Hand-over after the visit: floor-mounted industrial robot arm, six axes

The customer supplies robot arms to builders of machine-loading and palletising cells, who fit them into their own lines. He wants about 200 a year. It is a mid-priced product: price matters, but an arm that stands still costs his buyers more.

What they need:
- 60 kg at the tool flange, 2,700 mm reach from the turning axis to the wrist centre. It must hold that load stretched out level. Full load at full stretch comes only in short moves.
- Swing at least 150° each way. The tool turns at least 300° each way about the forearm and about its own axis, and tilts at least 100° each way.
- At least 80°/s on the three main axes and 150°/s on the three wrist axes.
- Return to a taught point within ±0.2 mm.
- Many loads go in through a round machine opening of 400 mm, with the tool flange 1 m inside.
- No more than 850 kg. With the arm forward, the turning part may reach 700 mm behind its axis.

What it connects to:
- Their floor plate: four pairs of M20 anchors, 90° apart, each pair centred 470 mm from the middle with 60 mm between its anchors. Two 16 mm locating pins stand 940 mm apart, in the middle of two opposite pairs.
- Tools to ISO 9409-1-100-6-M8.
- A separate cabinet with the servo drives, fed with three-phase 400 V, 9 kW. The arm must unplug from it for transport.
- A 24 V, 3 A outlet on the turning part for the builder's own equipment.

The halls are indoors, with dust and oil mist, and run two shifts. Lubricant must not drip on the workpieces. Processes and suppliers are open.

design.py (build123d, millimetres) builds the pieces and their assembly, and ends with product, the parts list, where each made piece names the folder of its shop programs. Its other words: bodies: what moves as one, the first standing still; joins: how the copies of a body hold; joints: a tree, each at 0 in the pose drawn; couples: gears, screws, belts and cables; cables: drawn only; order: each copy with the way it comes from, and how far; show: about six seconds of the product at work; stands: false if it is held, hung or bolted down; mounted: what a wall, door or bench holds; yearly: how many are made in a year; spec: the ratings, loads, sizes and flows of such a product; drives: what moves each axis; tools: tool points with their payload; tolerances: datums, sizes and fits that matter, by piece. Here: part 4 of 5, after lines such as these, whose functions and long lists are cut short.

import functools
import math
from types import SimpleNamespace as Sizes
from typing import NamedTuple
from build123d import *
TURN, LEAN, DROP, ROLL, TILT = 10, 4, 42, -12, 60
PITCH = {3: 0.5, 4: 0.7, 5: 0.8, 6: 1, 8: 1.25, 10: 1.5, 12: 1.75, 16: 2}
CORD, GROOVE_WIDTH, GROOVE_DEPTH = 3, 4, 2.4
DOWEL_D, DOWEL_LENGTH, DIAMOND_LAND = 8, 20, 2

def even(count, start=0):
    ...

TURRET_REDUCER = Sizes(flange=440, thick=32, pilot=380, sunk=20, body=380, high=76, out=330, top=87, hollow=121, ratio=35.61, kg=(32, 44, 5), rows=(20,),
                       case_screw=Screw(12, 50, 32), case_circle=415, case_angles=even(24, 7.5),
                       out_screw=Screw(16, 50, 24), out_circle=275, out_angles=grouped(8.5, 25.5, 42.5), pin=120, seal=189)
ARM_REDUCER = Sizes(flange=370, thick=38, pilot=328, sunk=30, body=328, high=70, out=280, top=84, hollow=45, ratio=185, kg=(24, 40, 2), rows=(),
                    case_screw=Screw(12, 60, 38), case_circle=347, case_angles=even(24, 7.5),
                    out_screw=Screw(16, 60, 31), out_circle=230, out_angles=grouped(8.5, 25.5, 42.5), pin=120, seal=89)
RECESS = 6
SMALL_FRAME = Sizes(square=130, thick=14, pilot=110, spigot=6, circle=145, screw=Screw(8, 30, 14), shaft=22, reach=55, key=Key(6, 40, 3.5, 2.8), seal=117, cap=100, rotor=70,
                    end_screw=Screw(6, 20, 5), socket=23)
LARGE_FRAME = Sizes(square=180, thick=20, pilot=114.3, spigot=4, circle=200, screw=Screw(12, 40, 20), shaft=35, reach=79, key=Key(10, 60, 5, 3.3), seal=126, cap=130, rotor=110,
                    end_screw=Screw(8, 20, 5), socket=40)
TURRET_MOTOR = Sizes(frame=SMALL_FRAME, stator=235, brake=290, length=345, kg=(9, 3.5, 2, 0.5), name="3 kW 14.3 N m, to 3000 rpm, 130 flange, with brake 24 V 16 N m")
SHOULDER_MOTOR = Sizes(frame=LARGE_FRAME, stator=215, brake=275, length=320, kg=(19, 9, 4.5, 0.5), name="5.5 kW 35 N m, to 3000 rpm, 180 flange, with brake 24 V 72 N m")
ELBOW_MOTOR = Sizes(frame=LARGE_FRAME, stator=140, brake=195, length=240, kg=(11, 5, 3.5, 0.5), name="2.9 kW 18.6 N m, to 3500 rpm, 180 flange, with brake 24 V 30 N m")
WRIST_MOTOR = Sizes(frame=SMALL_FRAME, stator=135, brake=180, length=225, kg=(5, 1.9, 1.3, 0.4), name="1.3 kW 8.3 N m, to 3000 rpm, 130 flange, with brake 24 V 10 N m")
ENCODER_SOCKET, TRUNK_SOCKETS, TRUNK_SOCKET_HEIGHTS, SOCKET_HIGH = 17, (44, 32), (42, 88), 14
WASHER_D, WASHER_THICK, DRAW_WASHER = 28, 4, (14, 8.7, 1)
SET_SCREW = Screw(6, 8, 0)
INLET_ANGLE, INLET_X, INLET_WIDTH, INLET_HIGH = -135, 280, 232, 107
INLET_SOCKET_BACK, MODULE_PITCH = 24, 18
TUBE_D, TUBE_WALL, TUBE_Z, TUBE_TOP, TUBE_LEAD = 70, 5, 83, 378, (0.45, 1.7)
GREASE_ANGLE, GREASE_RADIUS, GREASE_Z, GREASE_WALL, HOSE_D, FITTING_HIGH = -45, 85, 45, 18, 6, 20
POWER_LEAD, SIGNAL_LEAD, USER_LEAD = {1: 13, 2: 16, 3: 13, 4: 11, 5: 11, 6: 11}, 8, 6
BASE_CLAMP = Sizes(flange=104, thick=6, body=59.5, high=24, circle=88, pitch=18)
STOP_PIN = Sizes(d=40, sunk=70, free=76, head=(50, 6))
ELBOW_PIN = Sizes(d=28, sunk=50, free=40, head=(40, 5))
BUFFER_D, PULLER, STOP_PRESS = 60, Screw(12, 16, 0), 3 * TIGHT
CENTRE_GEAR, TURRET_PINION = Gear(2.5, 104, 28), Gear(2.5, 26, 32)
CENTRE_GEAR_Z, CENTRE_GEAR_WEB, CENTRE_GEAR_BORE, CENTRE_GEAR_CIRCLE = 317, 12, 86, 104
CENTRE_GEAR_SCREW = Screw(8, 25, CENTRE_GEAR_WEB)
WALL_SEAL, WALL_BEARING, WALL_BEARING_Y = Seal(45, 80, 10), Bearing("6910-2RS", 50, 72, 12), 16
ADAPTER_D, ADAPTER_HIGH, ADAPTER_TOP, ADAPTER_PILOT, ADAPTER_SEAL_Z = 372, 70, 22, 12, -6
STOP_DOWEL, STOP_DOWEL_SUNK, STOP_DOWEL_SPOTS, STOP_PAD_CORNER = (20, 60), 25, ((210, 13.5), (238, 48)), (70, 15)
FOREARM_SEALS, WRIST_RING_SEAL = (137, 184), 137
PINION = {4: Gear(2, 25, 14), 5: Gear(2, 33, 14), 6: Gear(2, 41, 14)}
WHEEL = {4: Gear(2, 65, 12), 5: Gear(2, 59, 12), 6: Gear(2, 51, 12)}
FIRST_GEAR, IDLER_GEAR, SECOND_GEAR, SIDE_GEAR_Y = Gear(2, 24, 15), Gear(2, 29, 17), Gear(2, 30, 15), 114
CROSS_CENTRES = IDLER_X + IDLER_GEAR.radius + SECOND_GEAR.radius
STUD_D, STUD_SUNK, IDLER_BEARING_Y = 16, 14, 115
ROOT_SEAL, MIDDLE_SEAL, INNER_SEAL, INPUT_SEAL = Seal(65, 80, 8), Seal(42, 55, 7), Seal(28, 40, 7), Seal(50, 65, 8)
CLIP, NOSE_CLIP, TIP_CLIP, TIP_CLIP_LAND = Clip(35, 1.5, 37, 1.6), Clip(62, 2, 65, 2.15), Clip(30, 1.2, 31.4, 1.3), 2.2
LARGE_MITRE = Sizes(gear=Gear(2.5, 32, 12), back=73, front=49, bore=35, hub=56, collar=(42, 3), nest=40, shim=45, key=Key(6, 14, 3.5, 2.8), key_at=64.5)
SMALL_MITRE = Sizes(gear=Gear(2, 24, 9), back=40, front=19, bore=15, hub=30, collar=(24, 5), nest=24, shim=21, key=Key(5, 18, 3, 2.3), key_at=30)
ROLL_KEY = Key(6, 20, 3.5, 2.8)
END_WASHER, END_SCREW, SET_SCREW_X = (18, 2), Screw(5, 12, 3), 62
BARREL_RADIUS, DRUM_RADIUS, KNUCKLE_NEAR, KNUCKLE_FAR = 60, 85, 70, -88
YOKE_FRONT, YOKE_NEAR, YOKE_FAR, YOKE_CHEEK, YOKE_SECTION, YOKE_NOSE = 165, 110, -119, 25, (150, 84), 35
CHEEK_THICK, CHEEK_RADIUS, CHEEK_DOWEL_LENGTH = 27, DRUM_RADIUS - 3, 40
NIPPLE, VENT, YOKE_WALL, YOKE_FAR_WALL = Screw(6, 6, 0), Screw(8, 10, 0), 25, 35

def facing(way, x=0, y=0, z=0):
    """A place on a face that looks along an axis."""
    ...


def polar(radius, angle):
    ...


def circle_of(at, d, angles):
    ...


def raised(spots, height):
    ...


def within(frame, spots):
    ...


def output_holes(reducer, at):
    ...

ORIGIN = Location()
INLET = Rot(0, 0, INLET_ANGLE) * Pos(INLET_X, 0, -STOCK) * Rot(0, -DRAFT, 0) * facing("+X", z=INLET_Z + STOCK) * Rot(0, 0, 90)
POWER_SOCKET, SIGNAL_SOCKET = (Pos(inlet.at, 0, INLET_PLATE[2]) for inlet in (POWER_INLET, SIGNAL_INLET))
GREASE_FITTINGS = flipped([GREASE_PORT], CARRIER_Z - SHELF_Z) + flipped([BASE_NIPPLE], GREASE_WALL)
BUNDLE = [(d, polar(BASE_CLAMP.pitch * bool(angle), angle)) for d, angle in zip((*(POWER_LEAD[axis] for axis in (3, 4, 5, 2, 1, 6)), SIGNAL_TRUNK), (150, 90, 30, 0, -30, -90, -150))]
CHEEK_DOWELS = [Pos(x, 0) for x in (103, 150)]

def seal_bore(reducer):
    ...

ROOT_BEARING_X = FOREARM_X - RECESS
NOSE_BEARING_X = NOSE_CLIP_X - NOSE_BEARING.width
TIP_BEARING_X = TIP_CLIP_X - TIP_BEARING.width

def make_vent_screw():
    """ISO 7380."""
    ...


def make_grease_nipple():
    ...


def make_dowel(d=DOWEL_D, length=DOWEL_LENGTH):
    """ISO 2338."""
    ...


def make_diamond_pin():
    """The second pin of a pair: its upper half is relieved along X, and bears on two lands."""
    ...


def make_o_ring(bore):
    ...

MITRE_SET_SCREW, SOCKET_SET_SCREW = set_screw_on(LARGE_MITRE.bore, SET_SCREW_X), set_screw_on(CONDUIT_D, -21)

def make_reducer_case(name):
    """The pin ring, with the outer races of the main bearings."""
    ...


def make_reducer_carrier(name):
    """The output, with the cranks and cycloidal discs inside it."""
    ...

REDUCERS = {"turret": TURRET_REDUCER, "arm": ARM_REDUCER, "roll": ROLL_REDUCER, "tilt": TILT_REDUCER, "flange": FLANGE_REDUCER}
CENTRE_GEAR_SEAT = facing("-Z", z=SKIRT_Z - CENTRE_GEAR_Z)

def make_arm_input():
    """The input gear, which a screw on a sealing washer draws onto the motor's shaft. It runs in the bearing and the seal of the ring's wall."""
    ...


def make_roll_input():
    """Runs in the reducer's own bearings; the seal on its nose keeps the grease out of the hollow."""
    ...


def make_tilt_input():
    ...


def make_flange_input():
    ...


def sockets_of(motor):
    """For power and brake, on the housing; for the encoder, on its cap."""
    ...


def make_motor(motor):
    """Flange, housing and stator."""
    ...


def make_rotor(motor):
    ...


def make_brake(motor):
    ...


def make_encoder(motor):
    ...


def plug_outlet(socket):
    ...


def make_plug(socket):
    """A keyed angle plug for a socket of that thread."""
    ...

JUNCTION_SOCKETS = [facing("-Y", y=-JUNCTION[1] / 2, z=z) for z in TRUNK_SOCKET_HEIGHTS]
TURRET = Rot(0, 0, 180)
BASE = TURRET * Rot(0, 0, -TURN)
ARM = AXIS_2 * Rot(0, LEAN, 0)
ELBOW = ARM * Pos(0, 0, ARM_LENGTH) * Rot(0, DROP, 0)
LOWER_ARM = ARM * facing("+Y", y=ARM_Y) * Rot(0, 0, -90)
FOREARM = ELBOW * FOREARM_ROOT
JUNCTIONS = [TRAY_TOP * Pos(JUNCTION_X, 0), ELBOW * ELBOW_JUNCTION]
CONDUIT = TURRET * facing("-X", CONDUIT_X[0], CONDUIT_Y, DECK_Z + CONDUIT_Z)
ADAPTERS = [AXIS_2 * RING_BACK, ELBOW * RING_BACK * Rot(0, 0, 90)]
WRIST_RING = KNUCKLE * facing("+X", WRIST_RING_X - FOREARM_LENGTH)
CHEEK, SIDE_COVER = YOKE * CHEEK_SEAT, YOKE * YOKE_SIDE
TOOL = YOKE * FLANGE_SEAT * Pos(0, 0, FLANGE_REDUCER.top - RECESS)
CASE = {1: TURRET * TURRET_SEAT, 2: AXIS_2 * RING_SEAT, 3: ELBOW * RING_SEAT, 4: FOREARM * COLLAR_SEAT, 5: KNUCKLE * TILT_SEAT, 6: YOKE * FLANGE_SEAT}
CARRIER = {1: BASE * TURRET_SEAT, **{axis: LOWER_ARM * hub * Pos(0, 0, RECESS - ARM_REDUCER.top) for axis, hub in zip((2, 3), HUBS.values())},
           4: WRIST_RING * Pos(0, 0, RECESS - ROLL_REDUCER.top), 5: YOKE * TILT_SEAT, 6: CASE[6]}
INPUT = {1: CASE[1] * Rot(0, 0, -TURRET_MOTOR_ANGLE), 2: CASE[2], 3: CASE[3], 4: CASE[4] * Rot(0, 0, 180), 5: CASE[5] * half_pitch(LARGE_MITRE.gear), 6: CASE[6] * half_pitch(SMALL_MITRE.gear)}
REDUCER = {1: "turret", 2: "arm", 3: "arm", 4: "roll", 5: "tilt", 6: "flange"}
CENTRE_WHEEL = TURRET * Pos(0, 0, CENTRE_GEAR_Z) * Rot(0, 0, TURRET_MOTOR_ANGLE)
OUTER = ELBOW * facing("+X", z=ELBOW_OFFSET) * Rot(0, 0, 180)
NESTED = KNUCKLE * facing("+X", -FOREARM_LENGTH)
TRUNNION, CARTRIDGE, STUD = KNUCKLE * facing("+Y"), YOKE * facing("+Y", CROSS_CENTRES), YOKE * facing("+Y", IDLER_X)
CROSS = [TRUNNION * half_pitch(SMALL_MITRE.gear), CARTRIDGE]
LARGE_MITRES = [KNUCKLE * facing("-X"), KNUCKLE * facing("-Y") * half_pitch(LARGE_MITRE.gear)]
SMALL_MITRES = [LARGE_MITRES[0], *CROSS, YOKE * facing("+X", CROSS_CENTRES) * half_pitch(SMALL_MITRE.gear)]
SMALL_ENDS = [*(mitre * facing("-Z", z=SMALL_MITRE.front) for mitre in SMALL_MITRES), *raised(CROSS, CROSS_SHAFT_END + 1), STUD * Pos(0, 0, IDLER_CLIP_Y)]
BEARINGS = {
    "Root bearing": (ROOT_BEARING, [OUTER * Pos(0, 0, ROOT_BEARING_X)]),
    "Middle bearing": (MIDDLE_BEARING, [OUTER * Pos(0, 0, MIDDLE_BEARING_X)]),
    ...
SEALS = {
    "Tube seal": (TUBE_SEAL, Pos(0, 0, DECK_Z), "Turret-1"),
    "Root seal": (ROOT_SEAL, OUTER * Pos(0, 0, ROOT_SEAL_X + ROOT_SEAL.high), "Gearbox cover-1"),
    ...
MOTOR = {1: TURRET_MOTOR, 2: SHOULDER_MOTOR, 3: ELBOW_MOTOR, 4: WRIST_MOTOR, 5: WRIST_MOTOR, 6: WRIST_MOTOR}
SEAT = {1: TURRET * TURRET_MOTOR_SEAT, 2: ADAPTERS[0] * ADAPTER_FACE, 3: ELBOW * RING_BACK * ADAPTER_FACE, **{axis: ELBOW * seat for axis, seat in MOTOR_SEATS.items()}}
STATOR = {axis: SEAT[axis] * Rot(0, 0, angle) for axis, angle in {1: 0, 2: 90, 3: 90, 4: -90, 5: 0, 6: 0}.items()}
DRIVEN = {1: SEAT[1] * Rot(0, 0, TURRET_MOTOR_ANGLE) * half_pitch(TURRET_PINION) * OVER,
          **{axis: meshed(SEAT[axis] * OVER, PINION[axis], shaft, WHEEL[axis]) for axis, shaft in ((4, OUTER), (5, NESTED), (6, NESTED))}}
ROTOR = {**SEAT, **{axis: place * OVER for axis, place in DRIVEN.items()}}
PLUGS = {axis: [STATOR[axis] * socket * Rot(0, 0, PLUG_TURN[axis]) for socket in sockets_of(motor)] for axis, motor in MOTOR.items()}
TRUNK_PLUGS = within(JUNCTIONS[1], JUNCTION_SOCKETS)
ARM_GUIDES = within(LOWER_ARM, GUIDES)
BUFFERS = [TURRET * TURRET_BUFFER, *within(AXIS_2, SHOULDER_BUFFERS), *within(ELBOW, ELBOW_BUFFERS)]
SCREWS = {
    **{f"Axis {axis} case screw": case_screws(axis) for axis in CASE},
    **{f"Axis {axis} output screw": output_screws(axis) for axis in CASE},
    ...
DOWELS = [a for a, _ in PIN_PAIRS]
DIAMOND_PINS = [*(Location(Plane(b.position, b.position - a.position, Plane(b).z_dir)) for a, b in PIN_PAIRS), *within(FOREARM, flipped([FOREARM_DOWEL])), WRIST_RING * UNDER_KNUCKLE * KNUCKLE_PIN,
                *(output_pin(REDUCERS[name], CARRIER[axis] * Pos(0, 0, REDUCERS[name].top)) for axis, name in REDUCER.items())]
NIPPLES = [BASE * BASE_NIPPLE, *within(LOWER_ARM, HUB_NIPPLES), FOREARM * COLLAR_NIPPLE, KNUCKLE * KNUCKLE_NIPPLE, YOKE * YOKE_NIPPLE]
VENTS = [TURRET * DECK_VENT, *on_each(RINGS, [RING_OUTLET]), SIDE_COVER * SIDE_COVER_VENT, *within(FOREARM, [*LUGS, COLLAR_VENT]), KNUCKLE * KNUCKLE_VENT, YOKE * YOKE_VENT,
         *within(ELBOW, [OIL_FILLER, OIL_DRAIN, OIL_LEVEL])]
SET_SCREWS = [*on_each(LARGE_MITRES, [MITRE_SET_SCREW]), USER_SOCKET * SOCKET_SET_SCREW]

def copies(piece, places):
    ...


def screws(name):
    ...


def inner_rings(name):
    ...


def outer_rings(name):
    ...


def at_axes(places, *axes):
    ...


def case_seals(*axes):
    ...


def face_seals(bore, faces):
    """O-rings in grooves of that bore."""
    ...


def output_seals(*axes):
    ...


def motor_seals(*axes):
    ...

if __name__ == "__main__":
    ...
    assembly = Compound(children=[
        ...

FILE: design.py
        *copies(make_reducer_case("arm"), at_axes(CASE, 2, 3)),  # Arm reducer case
        *copies(make_reducer_carrier("arm"), at_axes(CARRIER, 2, 3)),  # Arm reducer carrier
        *copies(make_arm_input(), at_axes(INPUT, 2, 3)),  # Arm reducer input
        *case_seals(2, 3),  # Arm case seal
        CASE[4] * make_reducer_case("roll"),  # Roll reducer case-1
        CARRIER[4] * make_reducer_carrier("roll"),  # Roll reducer carrier-1
        INPUT[4] * make_roll_input(),  # Roll reducer input-1
        *case_seals(4),  # Roll case seal
        CASE[5] * make_reducer_case("tilt"),  # Tilt reducer case-1
        CARRIER[5] * make_reducer_carrier("tilt"),  # Tilt reducer carrier-1
        INPUT[5] * make_tilt_input(),  # Tilt reducer input-1
        *case_seals(5),  # Tilt case seal
        CASE[6] * make_reducer_case("flange"),  # Flange reducer case-1
        CARRIER[6] * make_reducer_carrier("flange"),  # Flange reducer carrier-1
        INPUT[6] * make_flange_input(),  # Flange reducer input-1
        *case_seals(6),  # Flange case seal
        STATOR[1] * make_motor(TURRET_MOTOR),  # Turret motor-1
        ROTOR[1] * make_rotor(TURRET_MOTOR),  # Turret rotor-1
        STATOR[1] * make_brake(TURRET_MOTOR),  # Turret brake-1
        STATOR[1] * make_encoder(TURRET_MOTOR),  # Turret encoder-1
        STATOR[2] * make_motor(SHOULDER_MOTOR),  # Shoulder motor-1
        ROTOR[2] * make_rotor(SHOULDER_MOTOR),  # Shoulder rotor-1
        STATOR[2] * make_brake(SHOULDER_MOTOR),  # Shoulder brake-1
        STATOR[2] * make_encoder(SHOULDER_MOTOR),  # Shoulder encoder-1
        STATOR[3] * make_motor(ELBOW_MOTOR),  # Elbow motor-1
        ROTOR[3] * make_rotor(ELBOW_MOTOR),  # Elbow rotor-1
        STATOR[3] * make_brake(ELBOW_MOTOR),  # Elbow brake-1
        STATOR[3] * make_encoder(ELBOW_MOTOR),  # Elbow encoder-1
        *copies(make_motor(WRIST_MOTOR), at_axes(STATOR, 4, 5, 6)),  # Wrist motor
        *copies(make_rotor(WRIST_MOTOR), at_axes(ROTOR, 4, 5, 6)),  # Wrist rotor
        *copies(make_brake(WRIST_MOTOR), at_axes(STATOR, 4, 5, 6)),  # Wrist brake
        *copies(make_encoder(WRIST_MOTOR), at_axes(STATOR, 4, 5, 6)),  # Wrist encoder
        *inner_rings("Root bearing"),  # Root bearing inner ring
        *outer_rings("Root bearing"),  # Root bearing outer ring
        *inner_rings("Middle bearing"),  # Middle bearing inner ring
        *outer_rings("Middle bearing"),  # Middle bearing outer ring
        *inner_rings("Inner bearing"),  # Inner bearing inner ring
        *outer_rings("Inner bearing"),  # Inner bearing outer ring
        *inner_rings("Nose bearing"),  # Nose bearing inner ring
        *outer_rings("Nose bearing"),  # Nose bearing outer ring
        *inner_rings("Tip bearing"),  # Tip bearing inner ring
        *outer_rings("Tip bearing"),  # Tip bearing outer ring
        *inner_rings("Cross bearing"),  # Cross bearing inner ring
        *outer_rings("Cross bearing"),  # Cross bearing outer ring
        *inner_rings("Trunnion bearing"),  # Trunnion bearing inner ring
        *outer_rings("Trunnion bearing"),  # Trunnion bearing outer ring
        *inner_rings("Idler bearing"),  # Idler bearing inner ring
        *outer_rings("Idler bearing"),  # Idler bearing outer ring
        *inner_rings("Centre bearing"),  # Centre bearing inner ring
        *outer_rings("Centre bearing"),  # Centre bearing outer ring
        *inner_rings("Wall bearing"),  # Wall bearing inner ring
        *outer_rings("Wall bearing"),  # Wall bearing outer ring
        *screws("Axis 1 case screw"),  # Axis 1 case screw
        *screws("Axis 1 output screw"),  # Axis 1 output screw
        *screws("Axis 2 case screw"),  # Axis 2 case screw
        *screws("Axis 2 output screw"),  # Axis 2 output screw
        *screws("Axis 3 case screw"),  # Axis 3 case screw
        *screws("Axis 3 output screw"),  # Axis 3 output screw
        *screws("Axis 4 case screw"),  # Axis 4 case screw
        *screws("Axis 4 output screw"),  # Axis 4 output screw
        *screws("Axis 5 case screw"),  # Axis 5 case screw
        *screws("Axis 5 output screw"),  # Axis 5 output screw
        *screws("Axis 6 case screw"),  # Axis 6 case screw
        *screws("Axis 6 output screw"),  # Axis 6 output screw
        *screws("Small motor screw"),  # Small motor screw
        *screws("Large motor screw"),  # Large motor screw
        *screws("Hub screw"),  # Hub screw
        *screws("Draw screw"),  # Draw screw
        *screws("End screw"),  # End screw
        *screws("Inlet screw"),  # Inlet screw
        *screws("Socket screw"),  # Socket screw
        *screws("Base clamp screw"),  # Base clamp screw
        *screws("Centre gear screw"),  # Centre gear screw
        *screws("Earth screw"),  # Earth screw
        *screws("Stop screw"),  # Stop screw
        *screws("Guide screw"),  # Guide screw
        *screws("Adapter screw"),  # Adapter screw
        *screws("Tray screw"),  # Tray screw
        *screws("Junction screw"),  # Junction screw
        *screws("Hood screw"),  # Hood screw
        *screws("Board screw"),  # Board screw
        *screws("Clamp screw"),  # Clamp screw
        *screws("Trunk clamp screw"),  # Trunk clamp screw
        *screws("Foot screw"),  # Foot screw
        *screws("Cover screw"),  # Cover screw
        *screws("Lid screw"),  # Lid screw
        *screws("Forearm screw"),  # Forearm screw
        *screws("Knuckle screw"),  # Knuckle screw
        *screws("Cartridge screw"),  # Cartridge screw
        *screws("Cheek screw"),  # Cheek screw
        *screws("Side cover screw"),  # Side cover screw
        *copies(make_plug(SMALL_FRAME.socket), [PLUGS[axis][0] for axis in (1, 4, 5, 6)]),  # Small motor plug
        *copies(make_plug(LARGE_FRAME.socket), [PLUGS[axis][0] for axis in (2, 3)]),  # Large motor plug
        *copies(make_plug(ENCODER_SOCKET), [PLUGS[axis][1] for axis in MOTOR]),  # Encoder plug
        *motor_seals(1, 4, 5, 6),  # Small motor seal
        *motor_seals(2, 3),  # Large motor seal
        *output_seals(1),  # Turret output seal
        *output_seals(2, 3, 4),  # Output seal
        *face_seals(FOREARM_SEALS[0], [FOREARM]),  # Inner forearm seal
        *face_seals(FOREARM_SEALS[1], [FOREARM]),  # Outer forearm seal
        *face_seals(WRIST_RING_SEAL, [WRIST_RING * facing("-Z", z=RECESS)]),  # Wrist ring seal

        *copies(make_o_ring(seal_bore(ARM_REDUCER)), raised(ADAPTERS, ADAPTER_SEAL_Z)),  # Adapter seal
        *copies(make_dowel(), raised(DOWELS, -DOWEL_LENGTH / 2)),  # Dowel
        *copies(make_dowel(length=CHEEK_DOWEL_LENGTH), raised(within(CHEEK, CHEEK_DOWELS), CHEEK_THICK - CHEEK_DOWEL_LENGTH)),  # Cheek dowel
        *copies(make_diamond_pin(), raised(DIAMOND_PINS, -DOWEL_LENGTH / 2)),  # Diamond pin
        *copies(make_grease_nipple(), NIPPLES),  # Grease nipple
        *copies(make_vent_screw(), VENTS),  # Blanking screw
    ])


# ================================================================ product
def named(piece, *numbers):
    return [f"{piece}-{number}" for number in numbers]


def single(*pieces):
    return [f"{piece}-1" for piece in pieces]


def screw_set(name, part=0, of=1):
    """All screws of that name, or one of several like shares of them."""
    count = len(SCREWS[name][1]) // of
    return named(name, *range(part * count + 1, (part + 1) * count + 1))


def spot(place):
    return [round(v, 3) for v in place.position]


def way(place, sign=1):
    return [round(sign * v, 6) for v in Plane(place).z_dir]


def sideward(place):
    return place * facing("+X")


def made(name, material, finish):
    return {name: {"folder": name.lower().replace(" ", "_"), "material": material, "finish": finish}}


def bought(name, sold_as, finish, material, grams=None, **more):
    return {name: {"bought": sold_as, "finish": finish, "material": material, **({"grams": round(grams)} if grams else {}), **more}}


def threads(spots, d, depth, male=False, pitch=None):
    return [{"male": male, "d": d, "pitch": pitch or PITCH[d], "from": spot(at), "to": spot(at * Pos(0, 0, -depth))} for at in spots]


def set_screw_thread(at):
    return threads([at], SET_SCREW.d, SET_SCREW.length)


GREY, BLACK = "#c6c9cd paint", "#1b1b1e paint"
IRON, CAST_ALUMINIUM, ALUMINIUM = "ductile iron", "aluminium A356", "aluminium 6061-T6"
SHEET, WELDABLE, GEAR_STEEL, SHAFT_STEEL, TEMPERED = "mild steel S235", "structural steel S355", "case-hardening steel 16MnCr5", "steel C45", "alloy steel 42CrMo4"
MADE = [
    ("Base", IRON, BLACK), ("Inlet plate", SHEET, "zinc steel"), ("Cable tube", "hardened shaft steel", "steel"), ("Turret", IRON, GREY),
    ("Centre gear", GEAR_STEEL, "steel"), ("Turret pinion", GEAR_STEEL, "steel"), ("Hub washer", SHAFT_STEEL, "blackened steel"),
    ("Tray", SHEET, BLACK), ("Battery hood", "ABS V0", "#2b2b30 plastic"), ("Hood gasket", "foam", "black rubber"), ("Battery board", "FR4", "green"), ("Conduit", SHEET, BLACK),
    ("Motor adapter", CAST_ALUMINIUM, GREY), ("Stop block", "aluminium 7075-T6", "aluminium"), ("Stop pin", TEMPERED, "blackened steel"), ("Elbow stop pin", TEMPERED, "blackened steel"),
    ("Lower arm", CAST_ALUMINIUM, GREY), ("Guide tube", SHEET, BLACK), ("Guide flange", SHEET, BLACK),
    ("Elbow ring", CAST_ALUMINIUM, GREY), ("Gearbox housing", CAST_ALUMINIUM, GREY), ("Gearbox cover", ALUMINIUM, GREY), ("Gearbox lid", "aluminium 5052-H32", GREY),
    ("Forearm", CAST_ALUMINIUM, GREY), *((f"{name} pinion", GEAR_STEEL, "steel") for name in ("Roll", "Tilt", "Flange")),
    *((f"{name} gear", GEAR_STEEL, "steel") for name in ("Roll", "Middle", "Inner", "First", "Idler", "Second")), ("Idler stud", TEMPERED, "steel"),
    *((f"{shaft} shaft tube", WELDABLE, "steel") for shaft in ("Outer", "Middle", "Inner")),
    ("Outer shaft end", WELDABLE, "steel"), ("Middle shaft end", GEAR_STEEL, "steel"), ("Inner shaft end", GEAR_STEEL, "steel"),
    ("Wrist ring", ALUMINIUM, GREY), ("Bearing sleeve", ALUMINIUM, "aluminium"), ("Knuckle", CAST_ALUMINIUM, GREY),
    ("Trunnion", SHAFT_STEEL, "steel"), ("Cartridge", SHAFT_STEEL, "steel"), ("Cross shaft", TEMPERED, "steel"),
    ("Yoke", CAST_ALUMINIUM, GREY), ("Cheek", ALUMINIUM, GREY), ("Side cover", ALUMINIUM, GREY), ("Tool flange", TEMPERED, "steel"),
]
MOTOR_NAME = {1: "Turret", 2: "Shoulder", 3: "Elbow", 4: "Wrist", 5: "Wrist", 6: "Wrist"}
REDUCER_TORQUE = {"turret": 3136, "arm": 5390, "roll": 490, "tilt": 412, "flange": 245}


def socket_thread(at, d):
    return threads(raised([at], SOCKET_HIGH), d, SOCKET_HIGH, True, 1 if d < 30 else 1.5)


def plug_piece(name, sold_as, d, grams):
    return bought(name, sold_as, "black plastic" if "power plug" in sold_as else "nickel", "zinc", grams, threads=threads([facing("-Z", z=2)], d, SOCKET_HIGH - 2, pitch=1 if d < 30 else 1.5))


def motor_pieces(axis):
    motor, name = MOTOR[axis], MOTOR_NAME[axis]
    sold_as = f"AC servo motor 400 V {motor.name}, shaft seal, PTC thermal protector and 17-bit multi-turn absolute encoder"
    power, signal = (socket_thread(at, d) for at, d in zip(sockets_of(motor), (motor.frame.socket, ENCODER_SOCKET)))
    end = threads([facing("-Z", z=-motor.frame.reach)], motor.frame.end_screw.d, motor.frame.end_screw.thread)
    return {**bought(f"{name} motor", sold_as, BLACK, "steel", 1000 * motor.kg[0], threads=power), **bought(f"{name} rotor", sold_as, "steel", "steel", 1000 * motor.kg[1], threads=end),
            **bought(f"{name} brake", sold_as, BLACK, "steel", 1000 * motor.kg[2]), **bought(f"{name} encoder", sold_as, BLACK, "aluminium", 1000 * motor.kg[3], threads=signal)}


def reducer_pieces(key):
    r, name = REDUCERS[key], key.capitalize()
    sold_as = f"two-stage cycloidal reducer, {r.flange} across, ratio {r.ratio}, rated {REDUCER_TORQUE[key]} N m, with angular-contact main bearings and output seal"
    sold_as += {"turret": ", tilting moment 20,580 N m, hollow, with a grease passage, its input in one bearing and with a journal for the second",
                "arm": ", its input gear with a ground journal and seal land", "roll": ", hollow, its input in bearings and sealed"
                }.get(key, ", its input shaft in two preloaded bearings, for 1,200 N across and 400 N along at the gear")
    on_input = {"turret": threads(circle_of(CENTRE_GEAR_SEAT, CENTRE_GEAR_CIRCLE, even(6)), CENTRE_GEAR_SCREW.d, CENTRE_GEAR_SCREW.thread),
                "flange": threads([facing("-Z", z=CROSS_CENTRES - YOKE_FRONT + SMALL_MITRE.front + 1)], END_SCREW.d, END_SCREW.thread)}
    return {**bought(f"{name} reducer case", sold_as, {"roll": GREY, "tilt": "blackened steel", "flange": "blackened steel"}.get(key, "#6f6c6e steel"), "steel", 1000 * r.kg[0]),
            **bought(f"{name} reducer carrier", sold_as, "steel", "steel", 1000 * r.kg[1], threads=threads(output_holes(r, Pos(0, 0, r.top)), r.out_screw.d, r.out_screw.thread)),
            **bought(f"{name} reducer input", sold_as, "steel", "steel", 1000 * r.kg[2], threads=on_input.get(key, [])),
            **(bought("Roll reducer seal", sold_as, "black rubber", "rubber FKM") if key == "roll" else {}),
            **bought(f"{name} case seal", f"ORING {seal_bore(r)}x{CORD}", "black rubber", "rubber NBR")}


def bearing_pieces(name):
    bearing = BEARINGS[name][0]
    sold_as = f"deep groove ball bearing {bearing.name}, {bearing.bore} x {bearing.outside} x {bearing.width}"
    return {**bought(f"{name} inner ring", sold_as, "steel", "bearing steel 100Cr6"), **bought(f"{name} outer ring", sold_as, "steel", "bearing steel 100Cr6")}


def key_piece(name, key):
    return bought(name, f"parallel key DIN 6885 A {key.width}x{key.high}x{key.length}", "steel", "steel C45")


def mitre_piece(name, mitre, **more):
    return bought(name, f"hardened mitre bevel gear, module {mitre.gear.module}, {mitre.gear.teeth} teeth, bore {mitre.bore} with keyway", "blackened steel", "steel", **more)


# screws that spin or shake are locked, and those whose holes reach or come near a sealed room's outside are sealed
PATCHES = {**dict.fromkeys(("Hub screw", "Draw screw", "End screw", "Centre gear screw", "Guide screw", "Board screw", "Base clamp screw"), ", thread lock"),
           **dict.fromkeys(("Stop screw", *(f"Axis {axis} {part} screw" for axis in CASE for part in ("case", "output"))), ", class 12.9"),
           **dict.fromkeys(("Small motor screw", "Large motor screw", "Cartridge screw"), ", thread lock and sealant")}
PIECES = {name: entry for group in [
    *(made(*row) for row in MADE),
    *(motor_pieces(axis) for axis in (1, 2, 3, 4)),
    *(reducer_pieces(key) for key in REDUCERS),
    *(bearing_pieces(name) for name in BEARINGS),
    {name: {"bought": f"ISO4762 M{screw.d}x{screw.length}" + PATCHES.get(name, "")} for name, (screw, _) in SCREWS.items()},
    {"Dowel": {"bought": f"ISO2338 {DOWEL_D}x{DOWEL_LENGTH}"}, "Set screw": {"bought": f"ISO4026 M{SET_SCREW.d}x{SET_SCREW.length}, thread lock"},
     "Cheek dowel": {"bought": f"ISO2338 {DOWEL_D}x{CHEEK_DOWEL_LENGTH}"}, "Stop dowel": {"bought": "ISO2338 {}x{}".format(*STOP_DOWEL)},
     "Blanking screw": {"bought": "ISO7380 M8x10, thread sealant"}, **bought("Output washer", "ISO7089 M16, hardened to 300 HV", "blackened steel", "steel")},
    *(bought(name, "radial shaft seal {}x{}x{}, FKM".format(*seal), "black rubber", "rubber FKM") for name, (seal, *_) in SEALS.items() if seal is not INPUT_SEAL),
    bought("Diamond pin", f"diamond locating dowel pin {DOWEL_D} x {DOWEL_LENGTH}, hardened and ground, shank p6", "steel", "steel"),
    key_piece("Outer key", ROLL_KEY), key_piece("Large key", LARGE_MITRE.key), key_piece("Small key", SMALL_MITRE.key),
    mitre_piece("Large mitre gear", LARGE_MITRE, threads=set_screw_thread(MITRE_SET_SCREW)), mitre_piece("Small mitre gear", SMALL_MITRE),
    *(bought(f"{size} shim", f"shim rings DIN 988 {mitre.bore}x{mitre.shim}, a pack of 0.5 to 1.5 chosen at assembly", "steel", "spring steel") for size, mitre in (("Large", LARGE_MITRE), ("Small", SMALL_MITRE))),
    bought("End washer", "large washer ISO 7094 5.5x18x2", "zinc steel", "steel"),
    *(bought(name, f"internal circlip DIN 472 {clip.bore}x{clip.thick}", "blackened steel", "spring steel", flexible=True) for name, clip in (("Circlip", CLIP), ("Nose circlip", NOSE_CLIP))),
    bought("Tip circlip", f"internal circlip of low section, with its lugs outward (type JV), {TIP_CLIP.bore}x{TIP_CLIP.thick}, for a DIN 472 groove", "blackened steel", "spring steel", flexible=True),
    bought("Wall seal", "radial shaft seal {}x{}x{}, FKM".format(*WALL_SEAL), "black rubber", "rubber FKM"),
    bought("Draw washer", "bonded sealing washer for M8, steel with an NBR lip, {1} x {0} x {2}".format(*DRAW_WASHER), "zinc steel", "steel"),
    *(bought(name, f"ORING {bore + 1}x{CORD}", "black rubber", "rubber NBR") for name, bore in zip(("Inner forearm seal", "Outer forearm seal", "Wrist ring seal"), (*FOREARM_SEALS, WRIST_RING_SEAL))),
    bought("Small motor seal", f"ORING {SMALL_FRAME.seal + 1}x{CORD}", "black rubber", "rubber NBR"),
    bought("Large motor seal", f"ORING {LARGE_FRAME.seal + 1}x{CORD}", "black rubber", "rubber NBR"),
    *(bought(name, f"ORING {reducer.seal + 1}x{CORD}", "black rubber", "rubber NBR") for name, reducer in (("Turret output seal", TURRET_REDUCER), ("Output seal", ARM_REDUCER))),
    bought("Adapter seal", f"ORING {seal_bore(ARM_REDUCER)}x{CORD}", "black rubber", "rubber NBR"),
    bought("Earth washer", "serrated contact washer DIN 6798 A 8.4, under the lug of a bonding conductor", "zinc steel", "steel"),
    bought("Guide insert", "split cable entry insert with strain relief, for a 66 mm bore and cables of 22, 14 and 6 mm", "black rubber", "rubber EPDM"),
    bought("Hose fitting", "push-in grease fitting M6, for 6 mm hose", "nickel", "brass", threads=threads([ORIGIN], NIPPLE.d, NIPPLE.length, True)),
    bought("Trunk clamp", "cable clamp for 22, 14 and 6 mm", "black plastic", "PP"),
    bought("Base clamp", "split cable clamp with a flange and rubber jaws, for a 60 mm bore and seven cables of 11 to 16 mm", "black plastic", "PA6"),
    bought("Tray grommet", "push-in sealing grommet for a 12 mm hole and a 6 mm cable", "black rubber", "rubber EPDM"),
    bought("Conduit grommet", "end grommet for 28 mm conduit, 6 mm bore", "black rubber", "rubber EPDM"),
    bought("Tube grommet", "edge grommet for 70 mm tube, 54 mm bore", "black rubber", "rubber EPDM"),
    *(bought(name, f"polyurethane buffer sleeve {BUFFER_D} x {pin.d} x {pin.free}, 90 Shore A", "black rubber", "TPU") for name, pin in (("Buffer", STOP_PIN), ("Elbow buffer", ELBOW_PIN))),
    bought("Grease nipple", "grease nipple DIN 71412 A M6", "zinc steel", "steel", threads=threads([ORIGIN], NIPPLE.d, NIPPLE.length, True)),
    bought("Board spacer", "spacer 6 x 3.2 x 6", "white plastic", "PA6"),
    plug_piece("Small motor plug", "keyed angle power plug M23, 6 poles, 630 V 30 A", SMALL_FRAME.socket, 130),
    plug_piece("Large motor plug", "keyed angle power plug M40, 6 poles, 630 V 70 A", LARGE_FRAME.socket, 380),
    plug_piece("Encoder plug", "keyed angle signal plug M17, 12 poles, 60 V 3 A", ENCODER_SOCKET, 60),
    plug_piece("Power trunk plug", "keyed round plug, shell size 28, 4 poles of 23 A and 20 of 13 A, 700 V, IP67", TRUNK_SOCKETS[0], 220),
    plug_piece("Signal trunk plug", "keyed round plug, shell size 20, 32 poles, 60 V 5 A, IP67", TRUNK_SOCKETS[1], 110),
    bought("Power socket", "coded modular socket, size 24B, 690 V: 12 poles of 40 A, 12 of 16 A, and 12 of 10 A for the brakes, IP65", "#8d9094 paint", "aluminium", 420),
    bought("Signal socket", "keyed round flange socket, shell size 20, 41 poles, 60 V 5 A, IP67", "nickel", "aluminium", 70),
    bought("Harness junction", "sealed harness block with strain-relieved entries and an earth bar, 630 V 40 A, IP67", "black plastic", "PA6-GF30 V0", 750),
    bought("Elbow junction", "sealed harness block with two keyed sockets and strain-relieved entries, 630 V 30 A, IP67", "black plastic", "PA6-GF30 V0", 850,
           threads=[thread for at, d in zip(JUNCTION_SOCKETS, TRUNK_SOCKETS) for thread in socket_thread(at, d)]),
    bought("Conduit clamp", "pipe clamp DIN 3015, 28 mm", "black plastic", "PP"),
    bought("User socket", "keyed socket with hood and dust cap, 24 V 4 A, for 28 mm conduit", "#55565a paint", "aluminium", 450, threads=set_screw_thread(SOCKET_SET_SCREW)),
] for name, entry in group.items()}


def motor_part(axis, part):
    return f"{MOTOR_NAME[axis]} {part}-{max(axis - 3, 1)}"


def reducer_part(axis, part):
    return f"{REDUCER[axis].capitalize()} {part}-{2 if axis == 3 else 1}"


def stator_of(axis):
    """All of a motor that stands still, with its plugs, seal and screws."""
    return [*(motor_part(axis, part) for part in ("motor", "brake", "encoder")), *plugs_of(axis), motor_seal(axis), *motor_fixing(axis)]


def by_frame(axis, piece):
    return f"Large motor {piece}-{axis - 1}" if axis in (2, 3) else f"Small motor {piece}-{max(axis - 2, 1)}"


def motor_seal(axis):
    return by_frame(axis, "seal")


def plugs_of(axis):
    return [by_frame(axis, "plug"), f"Encoder plug-{axis}"]


def motor_fixing(axis):
    return screw_set("Large motor screw", axis - 2, 2) if axis in (2, 3) else screw_set("Small motor screw", max(axis - 3, 0), 4)


MOTOR_WHEEL = {1: "Turret pinion-1", 4: "Roll pinion-1", 5: "Tilt pinion-1", 6: "Flange pinion-1"}


def wheel_of(axis):
    """What a motor's shaft carries."""
    return [MOTOR_WHEEL[axis], f"Hub washer-{max(axis - 2, 1)}", f"Hub screw-{max(axis - 2, 1)}"]


def input_of(axis):
    return [reducer_part(axis, "reducer input"), *rings("Wall", "inner", axis - 1), f"Draw washer-{axis - 1}", f"Draw screw-{axis - 1}"]


def case_of(axis):
    return [reducer_part(axis, "reducer case"), reducer_part(axis, "case seal"), *screw_set(f"Axis {axis} case screw")]


def output_fittings(axis):
    """What is set into a reducer's output face."""
    return [f"Diamond pin-{axis + 4}", *(["Turret output seal-1"] if axis == 1 else named("Output seal", axis - 1) if axis < 5 else [])]


def output_washers(axis):
    count = len(ARM_REDUCER.out_angles)
    return named("Output washer", *range((axis - 2) * count + 1, (axis - 1) * count + 1)) if axis in (2, 3) else []


def carrier_of(axis):
    return [reducer_part(axis, "reducer carrier"), *screw_set(f"Axis {axis} output screw"), *output_washers(axis), *output_fittings(axis)]


def buffer_of(n):
    return [f"Buffer-{n}", f"Stop pin-{n}"] if n < 4 else [f"Elbow buffer-{n - 3}", f"Elbow stop pin-{n - 3}"]


JUNCTION_BLOCKS, TRUNK_PLUG_NAMES = single("Harness junction", "Elbow junction"), single("Power trunk plug", "Signal trunk plug")


def joint_fittings(n):
    """The pieces that the shoulder (1) and the elbow (2) have alike."""
    return [*(f"{piece}-{n}" for piece in ("Motor adapter", "Adapter seal", "Wall seal", "Trunk clamp")), *rings("Wall", "outer", n), JUNCTION_BLOCKS[n - 1], f"Blanking screw-{n + 1}",
            *buffer_of(2 * n), *buffer_of(2 * n + 1), *(name for kind in ("Adapter", "Trunk clamp", "Junction") for name in screw_set(f"{kind} screw", n - 1, 2))]


def guide_of(n):
    return [f"Guide tube-{n}", f"Guide flange-{n}", *named("Guide insert", 2 * n - 1, 2 * n), *screw_set("Guide screw", n - 1, 2)]


def rings(name, side, *numbers):
    return named(f"{name} bearing {side} ring", *(numbers or (1,)))


def shaft_end(n):
    return [f"End washer-{n}", f"End screw-{n}"]


SIDE_GEARS = single("First gear", "Second gear")


def small_wheel(n):
    """A mitre gear (1 to 4) or a side gear (5, 6) of axis 6, with its shim, key, washer and screw."""
    return [f"Small mitre gear-{n}" if n < 5 else SIDE_GEARS[n - 5], f"Small shim-{n}", f"Small key-{n}", *shaft_end(n)]


def large_wheel(n):
    return [f"{piece}-{n}" for piece in ("Large mitre gear", "Large shim", "Large key", "Set screw")]


def cross_shaft(n):
    return [f"Cross shaft-{n}", *small_wheel(n + 1), *small_wheel(n + 4), *rings("Cross", "inner", 2 * n - 1, 2 * n)]


def cartridge_fittings(n):
    return [f"Circlip-{n}", *rings("Cross", "outer", 2 * n - 1, 2 * n), *screw_set("Cartridge screw", n - 1, 2)]


BODIES = {
    "base": [*single("Base", "Inlet plate", "Power socket", "Signal socket", "Cable tube", "Tube grommet", "Base clamp", "Earth screw", "Earth washer", "Grease nipple"), *named("Hose fitting", 1, 2),
             *screw_set("Inlet screw"), *screw_set("Socket screw"), *screw_set("Base clamp screw"), *carrier_of(1)],
    "turret": [*single("Turret", "Tube seal", "Tray", "Battery hood", "Hood gasket", "Tray grommet", "Battery board", "Conduit", "Conduit grommet", "User socket", "Blanking screw"), "Set screw-3", *buffer_of(1),
               *named("Board spacer", 1, 2, 3, 4), *named("Conduit clamp", 1, 2), *(name for kind in ("Tray", "Hood", "Board", "Clamp") for name in screw_set(f"{kind} screw")),
               *rings("Centre", "outer"), *case_of(1), *case_of(2), *stator_of(1), *stator_of(2), *joint_fittings(1)],
    "lower arm": ["Lower arm-1", "Earth screw-2", "Earth washer-2", *guide_of(1), *guide_of(2), *named("Grease nipple", 2, 3), *carrier_of(2), *carrier_of(3)],
    "forearm": [*single("Elbow ring", "Stop block", "Gearbox housing", "Gearbox cover", "Gearbox lid", "Forearm", "Root seal", "Collar seal"), *named("Dowel", 1, 2), *named("Stop dowel", 1, 2), *named("Diamond pin", 1, 2, 3),
                *single("Inner forearm seal", "Outer forearm seal"), "Grease nipple-4", *named("Blanking screw", 5, 6, 7, 8, 11, 12, 13), *TRUNK_PLUG_NAMES,
                *(name for kind in ("Stop", "Foot", "Cover", "Lid", "Forearm") for name in screw_set(f"{kind} screw")), *rings("Root", "outer"),
                *case_of(3), *case_of(4), *(name for axis in (3, 4, 5, 6) for name in stator_of(axis)), *joint_fittings(2)],
    "knuckle": [*single("Wrist ring", "Wrist ring seal", "Bearing sleeve", "Knuckle", "Trunnion", "Roll reducer seal", "Nose seal", "Nose circlip"), "Diamond pin-4", "Grease nipple-5", "Blanking screw-9", *screw_set("Knuckle screw"),
                *rings("Nose", "outer"), *rings("Trunnion", "inner"), *cartridge_fittings(1), *carrier_of(4), *case_of(5)],
    "yoke": [*single("Yoke", "Cheek", "Side cover", "Cartridge", "Idler stud", "Trunnion seal"), *shaft_end(7), *named("Cheek dowel", 1, 2), "Grease nipple-6", *named("Blanking screw", 4, 10),
             *screw_set("Cheek screw"), *screw_set("Side cover screw"), *rings("Trunnion", "outer"), *rings("Idler", "inner"), *cartridge_fittings(2), *carrier_of(5), *case_of(6)],
    "flange": ["Tool flange-1", *carrier_of(6)],
    **{f"rotor {axis}": [motor_part(axis, "rotor"), *(wheel_of(axis) if axis in MOTOR_WHEEL else input_of(axis))] for axis in MOTOR},
    "centre gear": ["Centre gear-1", reducer_part(1, "reducer input"), *screw_set("Centre gear screw"), *rings("Centre", "inner")],
    "outer shaft": [*single("Roll gear", "Outer shaft tube", "Outer shaft end", "Outer key", "Middle seal"), reducer_part(4, "reducer input"), *rings("Root", "inner"), *rings("Middle", "outer")],
    "middle shaft": [*single("Middle gear", "Middle shaft tube", "Middle shaft end", "Inner seal", "Tip seal", "Tip circlip"), *large_wheel(1),
                     *rings("Middle", "inner"), *rings("Nose", "inner"), *rings("Inner", "outer"), *rings("Tip", "outer")],
    "tilt input": [*large_wheel(2), reducer_part(5, "reducer input")],
    "inner shaft": [*single("Inner gear", "Inner shaft tube", "Inner shaft end"), *small_wheel(1), *rings("Inner", "inner"), *rings("Tip", "inner")],
    "first cross shaft": cross_shaft(1),
    "second cross shaft": cross_shaft(2),
    "idler": ["Idler gear-1", "Circlip-3", *rings("Idler", "outer")],
    "flange input": [*small_wheel(4), reducer_part(6, "reducer input")],
}

# The ring that turns against its load is pressed. The nose and tip bearings locate their shafts, and go in last, pushed on both rings at once
JOURNALS = {"Root": "Roll gear-1", "Middle": "Middle gear-1", "Inner": "Inner gear-1", "Nose": "Middle shaft end-1", "Tip": "Inner shaft end-1", "Trunnion": "Trunnion-1",
            "Centre": reducer_part(1, "reducer input")}
TIGHT_SEATS = {"Nose": "Bearing sleeve-1", "Tip": "Middle shaft end-1", "Idler": "Idler gear-1"}
KEY_SEATS = {"Outer": ["Outer shaft end-1"], "Large": ["Middle shaft end-1", reducer_part(5, "reducer input")],
             "Small": ["Inner shaft end-1", *named("Cross shaft", 1, 2), reducer_part(6, "reducer input"), *named("Cross shaft", 1, 2)]}
PIN_SEATS = {"Dowel": single("Elbow ring", "Gearbox housing"), "Cheek dowel": 2 * ["Yoke-1"], "Stop dowel": 2 * ["Elbow ring-1"], "Stop pin": 3 * ["Turret-1"], "Elbow stop pin": 2 * ["Stop block-1"],
             "Diamond pin": [*single("Elbow ring", "Gearbox housing", "Forearm", "Wrist ring"), *(reducer_part(axis, "reducer carrier") for axis in CASE)], "Idler stud": ["Yoke-1"]}
JOINS = [
    *([rings(name, side)[0], seat, "press"] for side, seats in (("inner", JOURNALS), ("outer", TIGHT_SEATS)) for name, seat in seats.items()),
    *([rings("Cross", "inner", n)[0], f"Cross shaft-{(n + 1) // 2}", "press"] for n in (1, 2, 3, 4)),
    *(join for n, ring_name in enumerate(single("Turret", "Elbow ring"), 1) for join in ([rings("Wall", "inner", n)[0], reducer_part(n + 1, "reducer input"), "press"], [f"Wall seal-{n}", ring_name, "press"])),
    # the shafts are TIG welded in a lathe-like jig, straightened to 0.1, and then ground
    *([f"{shaft} shaft tube-1", end, "weld"] for shaft, rear in (("Outer", "Roll gear-1"), ("Middle", "Middle gear-1"), ("Inner", "Inner gear-1")) for end in (rear, f"{shaft} shaft end-1")),
    *([f"{size} key-{n}", seat, "press"] for size, seats in KEY_SEATS.items() for n, seat in enumerate(seats, 1)),
    *([f"{pin}-{n}", seat, "press"] for pin, seats in PIN_SEATS.items() for n, seat in enumerate(seats, 1)),
    *([f"{name}-1", seat, "press"] for name, (*_, seat) in SEALS.items()),
    *([f"Guide flange-{n}", f"Guide tube-{n}", "weld"] for n in (1, 2)), *([f"Guide insert-{n}", f"Guide tube-{(n + 1) // 2}", "press"] for n in (1, 2, 3, 4)),
    # the cable tube is the grease room's inner wall, and is pressed in with anaerobic sealant
    ["Cable tube-1", "Base-1", "press"], ["Tube grommet-1", "Cable tube-1", "press"], ["Bearing sleeve-1", "Wrist ring-1", "press"],
    ["Conduit-1", "Conduit clamp-1", "clamp"], ["Conduit-1", "Conduit clamp-2", "clamp"], ["Conduit grommet-1", "Conduit-1", "press"], ["Tray grommet-1", "Tray-1", "press"],
    # the gasket is self-adhesive on its underside
    ["Hood gasket-1", "Tray-1", "glue"],
]


def hinge(name, on, moves, place, sign=1, limits=None, pose=0):
    return {"name": name, "type": "hinge", "on": on, "moves": moves, "at": spot(place), "axis": way(place, sign), **({"range": [end - pose for end in limits]} if limits else {})}


JOINTS = [
    hinge("axis 1", "base", "turret", CASE[1], -1, (-170, 170), TURN),
    hinge("axis 2", "turret", "lower arm", CASE[2], 1, (-75, 145), LEAN),
    hinge("axis 3", "lower arm", "forearm", CASE[3], 1, (-145, 75), DROP),
    hinge("axis 4", "forearm", "knuckle", CASE[4], 1, (-360, 360), ROLL),
    hinge("axis 5", "knuckle", "yoke", CASE[5], 1, (-120, 120), TILT),
    hinge("axis 6", "yoke", "flange", CASE[6], 1, (-360, 360)),
    *(hinge(f"rotor {axis}", "turret" if axis < 3 else "forearm", f"rotor {axis}", SEAT[axis] * Pos(0, 0, 60)) for axis in MOTOR),
    hinge("centre gear", "turret", "centre gear", CASE[1], -1),
    hinge("outer shaft", "forearm", "outer shaft", OUTER * Pos(0, 0, ROOT_BEARING_X + 6), -1),
    # the two nested shafts also run in the next larger one, and the first cross shaft's gear turns against the yoke's idler; each has one hinge here
    hinge("middle shaft", "knuckle", "middle shaft", NESTED * Pos(0, 0, NOSE_BEARING_X + 7), -1),
    hinge("tilt input", "knuckle", "tilt input", CASE[5]),
    hinge("inner shaft", "knuckle", "inner shaft", NESTED * Pos(0, 0, TIP_BEARING_X + 2), -1),
    hinge("first cross shaft", "knuckle", "first cross shaft", CROSS[0] * Pos(0, 0, KNUCKLE_NEAR)),
    hinge("second cross shaft", "yoke", "second cross shaft", CROSS[1] * Pos(0, 0, KNUCKLE_NEAR)),
    hinge("flange input", "yoke", "flange input", CASE[6]),
    hinge("idler", "yoke", "idler", STUD * Pos(0, 0, IDLER_BEARING_Y + 5)),
]


def through_reducer(axis, joint):
    return {"follows": joint, "drive": f"axis {axis}", "ratio": REDUCERS[REDUCER[axis]].ratio, "unit": True, "between": [reducer_part(axis, "reducer input"), reducer_part(axis, "reducer carrier")]}


def geared(follows, drive, ratio, *wheels):
    return {"follows": follows, "drive": drive, "ratio": ratio, "between": list(wheels)}


def spur(follows, drive, gear, mate, *wheels):
    return geared(follows, drive, -mate.teeth / gear.teeth, *wheels)


COUPLES = [
    *(through_reducer(axis, joint) for axis, joint in enumerate(("centre gear", "rotor 2", "rotor 3", "outer shaft", "tilt input", "flange input"), 1)),
    spur("rotor 1", "centre gear", TURRET_PINION, CENTRE_GEAR, "Turret pinion-1", "Centre gear-1"),
    spur("rotor 4", "outer shaft", PINION[4], WHEEL[4], "Roll pinion-1", "Roll gear-1"),
    geared("middle shaft", "tilt input", -1, *named("Large mitre gear", 1, 2)),
    spur("rotor 5", "middle shaft", PINION[5], WHEEL[5], "Tilt pinion-1", "Middle gear-1"),
    geared("second cross shaft", "flange input", -1, *named("Small mitre gear", 3, 4)),
    spur("idler", "second cross shaft", IDLER_GEAR, SECOND_GEAR, "Idler gear-1", "Second gear-1"),
    spur("first cross shaft", "idler", FIRST_GEAR, IDLER_GEAR, "First gear-1", "Idler gear-1"),
    geared("inner shaft", "first cross shaft", -1, *named("Small mitre gear", 1, 2)),
    spur("rotor 6", "inner shaft", PINION[6], WHEEL[6], "Flange pinion-1", "Inner gear-1"),
]

# Rated and peak torque in N m, and degrees a second: the motor's, through the gearing, or the reducer's limit
RATINGS = {1: (1590, 4700, 100), 2: (5390, 13000, 90), 3: (2900, 8000, 104), 4: (480, 1200, 212), 5: (410, 1000, 173), 6: (245, 600, 259)}
# motor 6 turns with axis 4 as well as with axis 5, and the couples leave out both shares, which the controller adds
DRIVES = [{"joint": f"axis {axis}", "by": [motor_part(axis, "motor"), motor_part(axis, "rotor")], "rated": rated, "peak": peak, "speed": speed, "brake": True,
           **({"with": f"axis {axis - 1}"} if axis > 4 else {})} for axis, (rated, peak, speed) in RATINGS.items()]


# ---------------------------------------------------------------- order of assembly
def first(*names):
    return {"put": list(names)}


def put(names, place, travel=80, sign=1):
    return {"put": [names] if isinstance(names, str) else list(names), "from": way(place, sign), "travel": travel}


def laid(name):
    """A ring that is opened out to get it into place."""
    return {"put": [name], "in_place": "opened"}


def group(name, *steps):
    return {"group": name, "steps": list(steps)}


def screwed(name, part=0, of=1):
    screw, places = SCREWS[name]
    return put(screw_set(name, part, of), places[part * len(places) // of], screw.length + 5)


def one_screw(name, number):
    return screwed(name, number - 1, len(SCREWS[name][1]))


def set_screwed(number):
    return put(f"Set screw-{number}", SET_SCREWS[number - 1], 15)


def bearing(name, number=1):
    return rings(name, "inner", number) + rings(name, "outer", number)


def end_fixing(n):
    return [put(f"End washer-{n}", SMALL_ENDS[n - 1], 15), one_screw("End screw", n)]


def sealed(name, sign=-1):
    """Most seals go in from the side of their grease."""
    return put(f"{name}-1", SEALS[name][1], 70, sign)


def keyed(wheel, place, sign):
    """Shim, key and gear, and what holds them on."""
    gear, shim, key, *fixing = wheel
    n = int(shim.split("-")[1])
    key_way = {"put": [key], "path": [[4 * v for v in way(sideward(place))], [60 * v for v in way(place, sign)]]}
    return [put(shim, place, 50, sign), key_way, put(gear, place, 60, sign), *(end_fixing(n) if len(fixing) > 1 else [set_screwed(n)])]


def reducer_steps(axis, *more):
    """The reducer is made ready aside, and then screwed into its seat."""
    unit = [reducer_part(axis, f"reducer {part}") for part in ("case", "carrier", "input") if part != "input" or axis not in (2, 3)] + ["Roll reducer seal-1"] * (axis == 4)
    return group(f"reducer {axis}", first(*unit), laid(reducer_part(axis, "case seal")), *(put(name, CASE[axis], 20) for name in output_fittings(axis)), *more)


def reducer_fitted(axis):
    return [put(f"@reducer {axis}", CASE[axis], 220), screwed(f"Axis {axis} case screw")]


def motor_steps(axis):
    unit = [motor_part(axis, part) for part in ("motor", "rotor", "brake", "encoder")]
    if axis in MOTOR_WHEEL:
        return [group(f"motor {axis}", first(*unit), *(put(name, DRIVEN[axis], 110) for name in wheel_of(axis)))]
    gear, _, *fixing = input_of(axis)
    return [group(f"input {axis}", first(gear), put(bearing("Wall", axis - 1), INPUT[axis], 100)),
            group(f"motor {axis}", first(*unit), *(put(name, INPUT[axis], 160) for name in (f"@input {axis}", *fixing)))]


def motor_fitted(axis):
    return [put(motor_seal(axis), SEAT[axis], 20), put(f"@motor {axis}", SEAT[axis], 230), put(motor_fixing(axis), SEAT[axis], 45)]


def buffer_steps(*numbers):
    return [put(name, BUFFERS[n - 1], 150) for n in numbers for name in buffer_of(n)]


def joint_steps(n):
    """Seal, reducer, adapter, motor and harness clamp of the shoulder (1) or the elbow (2)."""
    return [put(f"Wall seal-{n}", CASE[n + 1], 70), *reducer_fitted(n + 1), put(f"@adapter {n}", ADAPTERS[n - 1], 100), screwed("Adapter screw", n - 1, 2),
            *motor_fitted(n + 1), put(f"Trunk clamp-{n}", ADAPTERS[n - 1], 30), screwed("Trunk clamp screw", n - 1, 2)]


def shaft_steps(name, rear, place, *more):
    return group(f"{name.lower()} shaft", first(f"{name} shaft tube-1"), put(rear, place, 40, -1), put(f"{name} shaft end-1", place, 40), *more)


def cartridge_steps(n, body):
    shaft = CROSS[n - 1]
    return [group(f"cross shaft {n}", first(f"Cross shaft-{n}"), put(bearing("Cross", 2 * n - 1), shaft, 50, -1), put(bearing("Cross", 2 * n), shaft, 50)),
            group(f"cartridge {n}", first(body), put(f"@cross shaft {n}", shaft, 100), put(f"Circlip-{n}", shaft, 30), *keyed(small_wheel(n + 1), shaft, -1))]


def guide_steps(n):
    guide = ARM_GUIDES[n - 1]
    return group(f"guide {n}", first(f"Guide tube-{n}"), put(f"Guide flange-{n}", guide, 25, -1), put(f"Guide insert-{2 * n - 1}", guide, 30), put(f"Guide insert-{2 * n}", guide, 30, -1))


def hub_screwed(axis):
    return [put(output_washers(axis), LOWER_ARM, 20), screwed(f"Axis {axis} output screw")]


ORDER = [
    *(step for axis in MOTOR for step in motor_steps(axis)),
    reducer_steps(1, put("Centre gear-1", CENTRE_WHEEL, 45), screwed("Centre gear screw")), reducer_steps(2), reducer_steps(3),
    reducer_steps(4), reducer_steps(5, *keyed(large_wheel(2), LARGE_MITRES[1], -1)), reducer_steps(6, *keyed(small_wheel(4), SMALL_MITRES[3], -1)),
    group("cover", first("Gearbox cover-1"), sealed("Root seal", 1), put(single("Inner forearm seal", "Outer forearm seal"), FOREARM, 10)),
    shaft_steps("Outer", "Roll gear-1", OUTER, sealed("Middle seal"), put("@cover", OUTER, 700), put(bearing("Root"), OUTER, 700), put("Outer key-1", sideward(OUTER), 15)),
    shaft_steps("Middle", "Middle gear-1", NESTED, sealed("Inner seal"), sealed("Tip seal"), put(bearing("Middle"), NESTED, 1000)),
    shaft_steps("Inner", "Inner gear-1", NESTED, put(bearing("Inner"), NESTED, 1000)),
    *cartridge_steps(1, "Trunnion-1"), *cartridge_steps(2, "Cartridge-1"),
    group("idler", first("Idler gear-1"), put(bearing("Idler"), STUD, 20), put("Circlip-3", STUD, 20)),
    group("yoke", first("Yoke-1"), sealed("Trunnion seal"), put("Idler stud-1", STUD, 20)),
    *(group(f"adapter {n}", first(f"Motor adapter-{n}"), laid(f"Adapter seal-{n}")) for n in (1, 2)), guide_steps(1), guide_steps(2),
    group("wrist ring", first("Wrist ring-1"), put("Bearing sleeve-1", NESTED, 40), sealed("Nose seal"), put("Diamond pin-4", NESTED, 20), put("Wrist ring seal-1", NESTED, 15, -1)),
    group("elbow", first("Elbow ring-1"), put(single("Dowel", "Diamond pin"), FOREARM, 30), put("Gearbox housing-1", FOREARM, 30), screwed("Foot screw"), put(["Dowel-2", "Diamond pin-2"], FOREARM, 30),
          put("Stop block-1", CASE[3]), screwed("Stop screw"), put(named("Stop dowel", 1, 2), CASE[3], 100), *buffer_steps(4, 5)),
    group("upper arm", first("Forearm-1"), put("Diamond pin-3", FOREARM, 30, -1), sealed("Collar seal"), *reducer_fitted(4), put("@wrist ring", NESTED, 30), screwed("Axis 4 output screw"),
          put("@outer shaft", NESTED, 750, -1), screwed("Forearm screw"), put("@middle shaft", NESTED, 950, -1), put(bearing("Nose"), NESTED, 60), put("Nose circlip-1", NESTED, 50),
          put("@inner shaft", NESTED, 1020, -1), put(bearing("Tip"), NESTED, 40), put("Tip circlip-1", NESTED, 30), *keyed(large_wheel(1), LARGE_MITRES[0], -1), *keyed(small_wheel(1), SMALL_MITRES[0], -1),
          put("Knuckle-1", NESTED, 220), put(screw_set("Knuckle screw"), NESTED, 330), *reducer_fitted(5), put("@cartridge 1", TRUNNION, 80), screwed("Cartridge screw", 0, 2),
          put("@yoke", TRUNNION, 260), put(bearing("Trunnion"), TRUNNION, 40), put("Cheek-1", CHEEK, 30), screwed("Axis 5 output screw"), screwed("Cheek screw"), put(named("Cheek dowel", 1, 2), CHEEK, 50),
          put("@cartridge 2", CARTRIDGE, 110), screwed("Cartridge screw", 1, 2), *reducer_fitted(6), put("Tool flange-1", TOOL, 30), screwed("Axis 6 output screw"),
          *keyed(small_wheel(5), CROSS[0], 1), *keyed(small_wheel(6), CROSS[1], 1), put("@idler", STUD, 30), *end_fixing(7), put("Side cover-1", SIDE_COVER, 40), screwed("Side cover screw"),
          put("@elbow", FOREARM, 130, -1), *(screwed("Cover screw", side, 2) for side in (0, 1)), put("Gearbox lid-1", FOREARM, 20), screwed("Lid screw"),
          *(step for axis in (4, 5, 6) for step in motor_fitted(axis)), *joint_steps(2)),
    group("lower arm", first("Lower arm-1"), *(step for n in (1, 2) for step in (put(f"@guide {n}", ARM_GUIDES[0], 30), screwed("Guide screw", n - 1, 2))),
          put("Earth washer-2", LOWER_ARM, 10), one_screw("Earth screw", 2)),
    group("base", first("Base-1"), put("Cable tube-1", ORIGIN, 40), *(put(f"Hose fitting-{n}", BASE * place, 12) for n, place in enumerate(GREASE_FITTINGS, 1))),

    # The turret lies upside down on a stand, and takes reducer 1, the base, and the cables with their clamp from above; then it is turned over on the eyebolts
    group("pedestal", first("Turret-1"), *reducer_fitted(1), *buffer_steps(1), put("@base", ORIGIN, 320, -1), screwed("Axis 1 output screw"),
          put("Base clamp-1", ORIGIN, 40, -1), screwed("Base clamp screw")),
    first("@pedestal"), put(bearing("Centre"), ORIGIN, 45), sealed("Tube seal", 1), put("Tube grommet-1", ORIGIN, 20),
    put("Inlet plate-1", BASE * INLET, 20), screwed("Inlet screw"), put(single("Power socket", "Signal socket"), BASE * INLET, 40), screwed("Socket screw"), put("Earth washer-1", ORIGIN, 10), one_screw("Earth screw", 1),
    *motor_fitted(1), *joint_steps(1), *buffer_steps(2, 3),
    put("@lower arm", LOWER_ARM, 60), *hub_screwed(2), put("@upper arm", LOWER_ARM, 60, -1), *hub_screwed(3),
    put("Tray-1", ORIGIN, 20), screwed("Tray screw"), put("Tray grommet-1", ORIGIN, 15), put(named("Board spacer", 1, 2, 3, 4), ORIGIN, 20), put("Battery board-1", ORIGIN, 20), screwed("Board screw"),
    *(step for n in (1, 2) for step in (put(JUNCTION_BLOCKS[n - 1], JUNCTIONS[n - 1], 30), screwed("Junction screw", n - 1, 2))),
    put("Hood gasket-1", ORIGIN, 30), put("Battery hood-1", ORIGIN, 140), screwed("Hood screw"),
    put(named("Conduit clamp", 1, 2), ORIGIN, 30), put("Conduit-1", CONDUIT, 220), screwed("Clamp screw"), put("User socket-1", CONDUIT, 40), set_screwed(3), put("Conduit grommet-1", CONDUIT, 20, -1),
    put(TRUNK_PLUG_NAMES, TRUNK_PLUGS[0], 20), *(put(plugs_of(axis), PLUGS[axis][0], 20) for axis in MOTOR),
    *(put(f"Grease nipple-{n}", place, 12) for n, place in enumerate(NIPPLES, 1)),
    *(put(f"Blanking screw-{n}", place, 15) for n, place in enumerate(VENTS, 1)),
]


# ---------------------------------------------------------------- cables
BEND = 3.5
# From the base's clamp the bundle rises 480, and goes on in a free arch to junction 1: 1,070 in all take the 170 degrees of axis 1
ARCH = Sizes(foot=390, top=690, radius=100, front=(-28, -18), back=(-232, -32), entry=(8, 425), bend=75)
SHOULDER_LOOP, ELBOW_LOOP_Y = ((480, -280), (455, -250), (430, -228)), (-330, -300)  # top along the arm, and reach to the far side
FRAMES = {"base": BASE * Rot(0, 0, INLET_ANGLE), "turret": TURRET, "lower arm": ARM, "forearm": ELBOW}


def run(body, d, *corners, radii=(), beside=Vector()):
    """Straight lengths in a link's own frame, with a bend at each corner; a cable of a bundle starts that far beside them, and keeps its place in it."""
    corners = [Vector(corner) for corner in corners]
    ways = [(b - a).normalized() for a, b in zip(corners, corners[1:])]
    points = [(corners[0] + beside, ways[0])]
    for corner, before, after, radius in zip(corners[1:], ways, ways[1:], radii or [BEND * d] * len(ways)):
        lead = radius * math.tan(math.radians(before.get_angle(after)) / 2)
        points.append((corner - before * lead + beside, before))
        beside -= (before + after) * (beside.dot(after) / (1 + before.dot(after)))
        points.append((corner + after * lead + beside, after))
    places = [FRAMES[body] * Location(Plane(at, z_dir=along)) for at, along in [*points, (corners[-1] + beside, ways[-1])]]
    return [[body, spot(place), way(place)] for place in places]


def cable(d, *runs, finish="black rubber"):
    return {"d": d, "finish": finish, "through": [point for length in runs for point in length]}


def motor_lead(axis, plug, straight, *corners):
    """From a motor's power plug (0) or encoder plug (1) to the junction on its link."""
    body, d = "turret" if axis < 3 else "forearm", (POWER_LEAD[axis], SIGNAL_LEAD)[plug]
    outlet = FRAMES[body].inverse() * PLUGS[axis][plug] * plug_outlet((MOTOR[axis].frame.socket, ENCODER_SOCKET)[plug])
    return cable(d, run(body, d, outlet.position, (outlet * Pos(0, 0, straight)).position, *corners))


def base_cable(k, heading, reach, z):
    """From the inlet it lies still, at that height and heading, as far as the clamp; above it, it twists in the tube and in the arch."""
    d, (x, y) = BUNDLE[k]
    socket = POWER_SOCKET * Pos((k - 2.5) * MODULE_PITCH, 0) if k < 6 else SIGNAL_SOCKET
    start, (out, aside) = (Rot(0, 0, -INLET_ANGLE) * INLET * socket * Pos(0, 0, -INLET_SOCKET_BACK)).position, polar(reach, heading)
    still = run("base", d, start, (235, start.Y, start.Z - 0.5), (x + out, y + aside, z), (x, y, z), (x, y, TUBE_Z - RECESS + BASE_CLAMP.high))
    (entry, level), beside = ARCH.entry, (TURRET.inverse() * FRAMES["base"] * Pos(x, y)).position
    return cable(d, still, run("turret", d, (0, 0, TUBE_TOP), (0, 0, ARCH.foot + 20), (*ARCH.front, ARCH.top), (*ARCH.back, ARCH.top), (*ARCH.back, level), (JUNCTION_FRONT + 22, entry, level), (JUNCTION_FRONT, entry, level),
                               radii=(3 * ARCH.radius, ARCH.radius, ARCH.radius, ARCH.bend, ARCH.bend), beside=beside))


def grease_hose():
    port, wall = ((Rot(0, 0, -INLET_ANGLE) * fitting * Pos(0, 0, FITTING_HIGH - 12)).position for fitting in GREASE_FITTINGS)
    return cable(HOSE_D, run("base", HOSE_D, port, (port.X, port.Y, wall.Z - 3), wall))


def from_arm(body, *corner):
    """A point of a neighbouring link, in the lower arm's frame."""
    return (ARM.inverse() * FRAMES[body] * Pos(*corner)).position
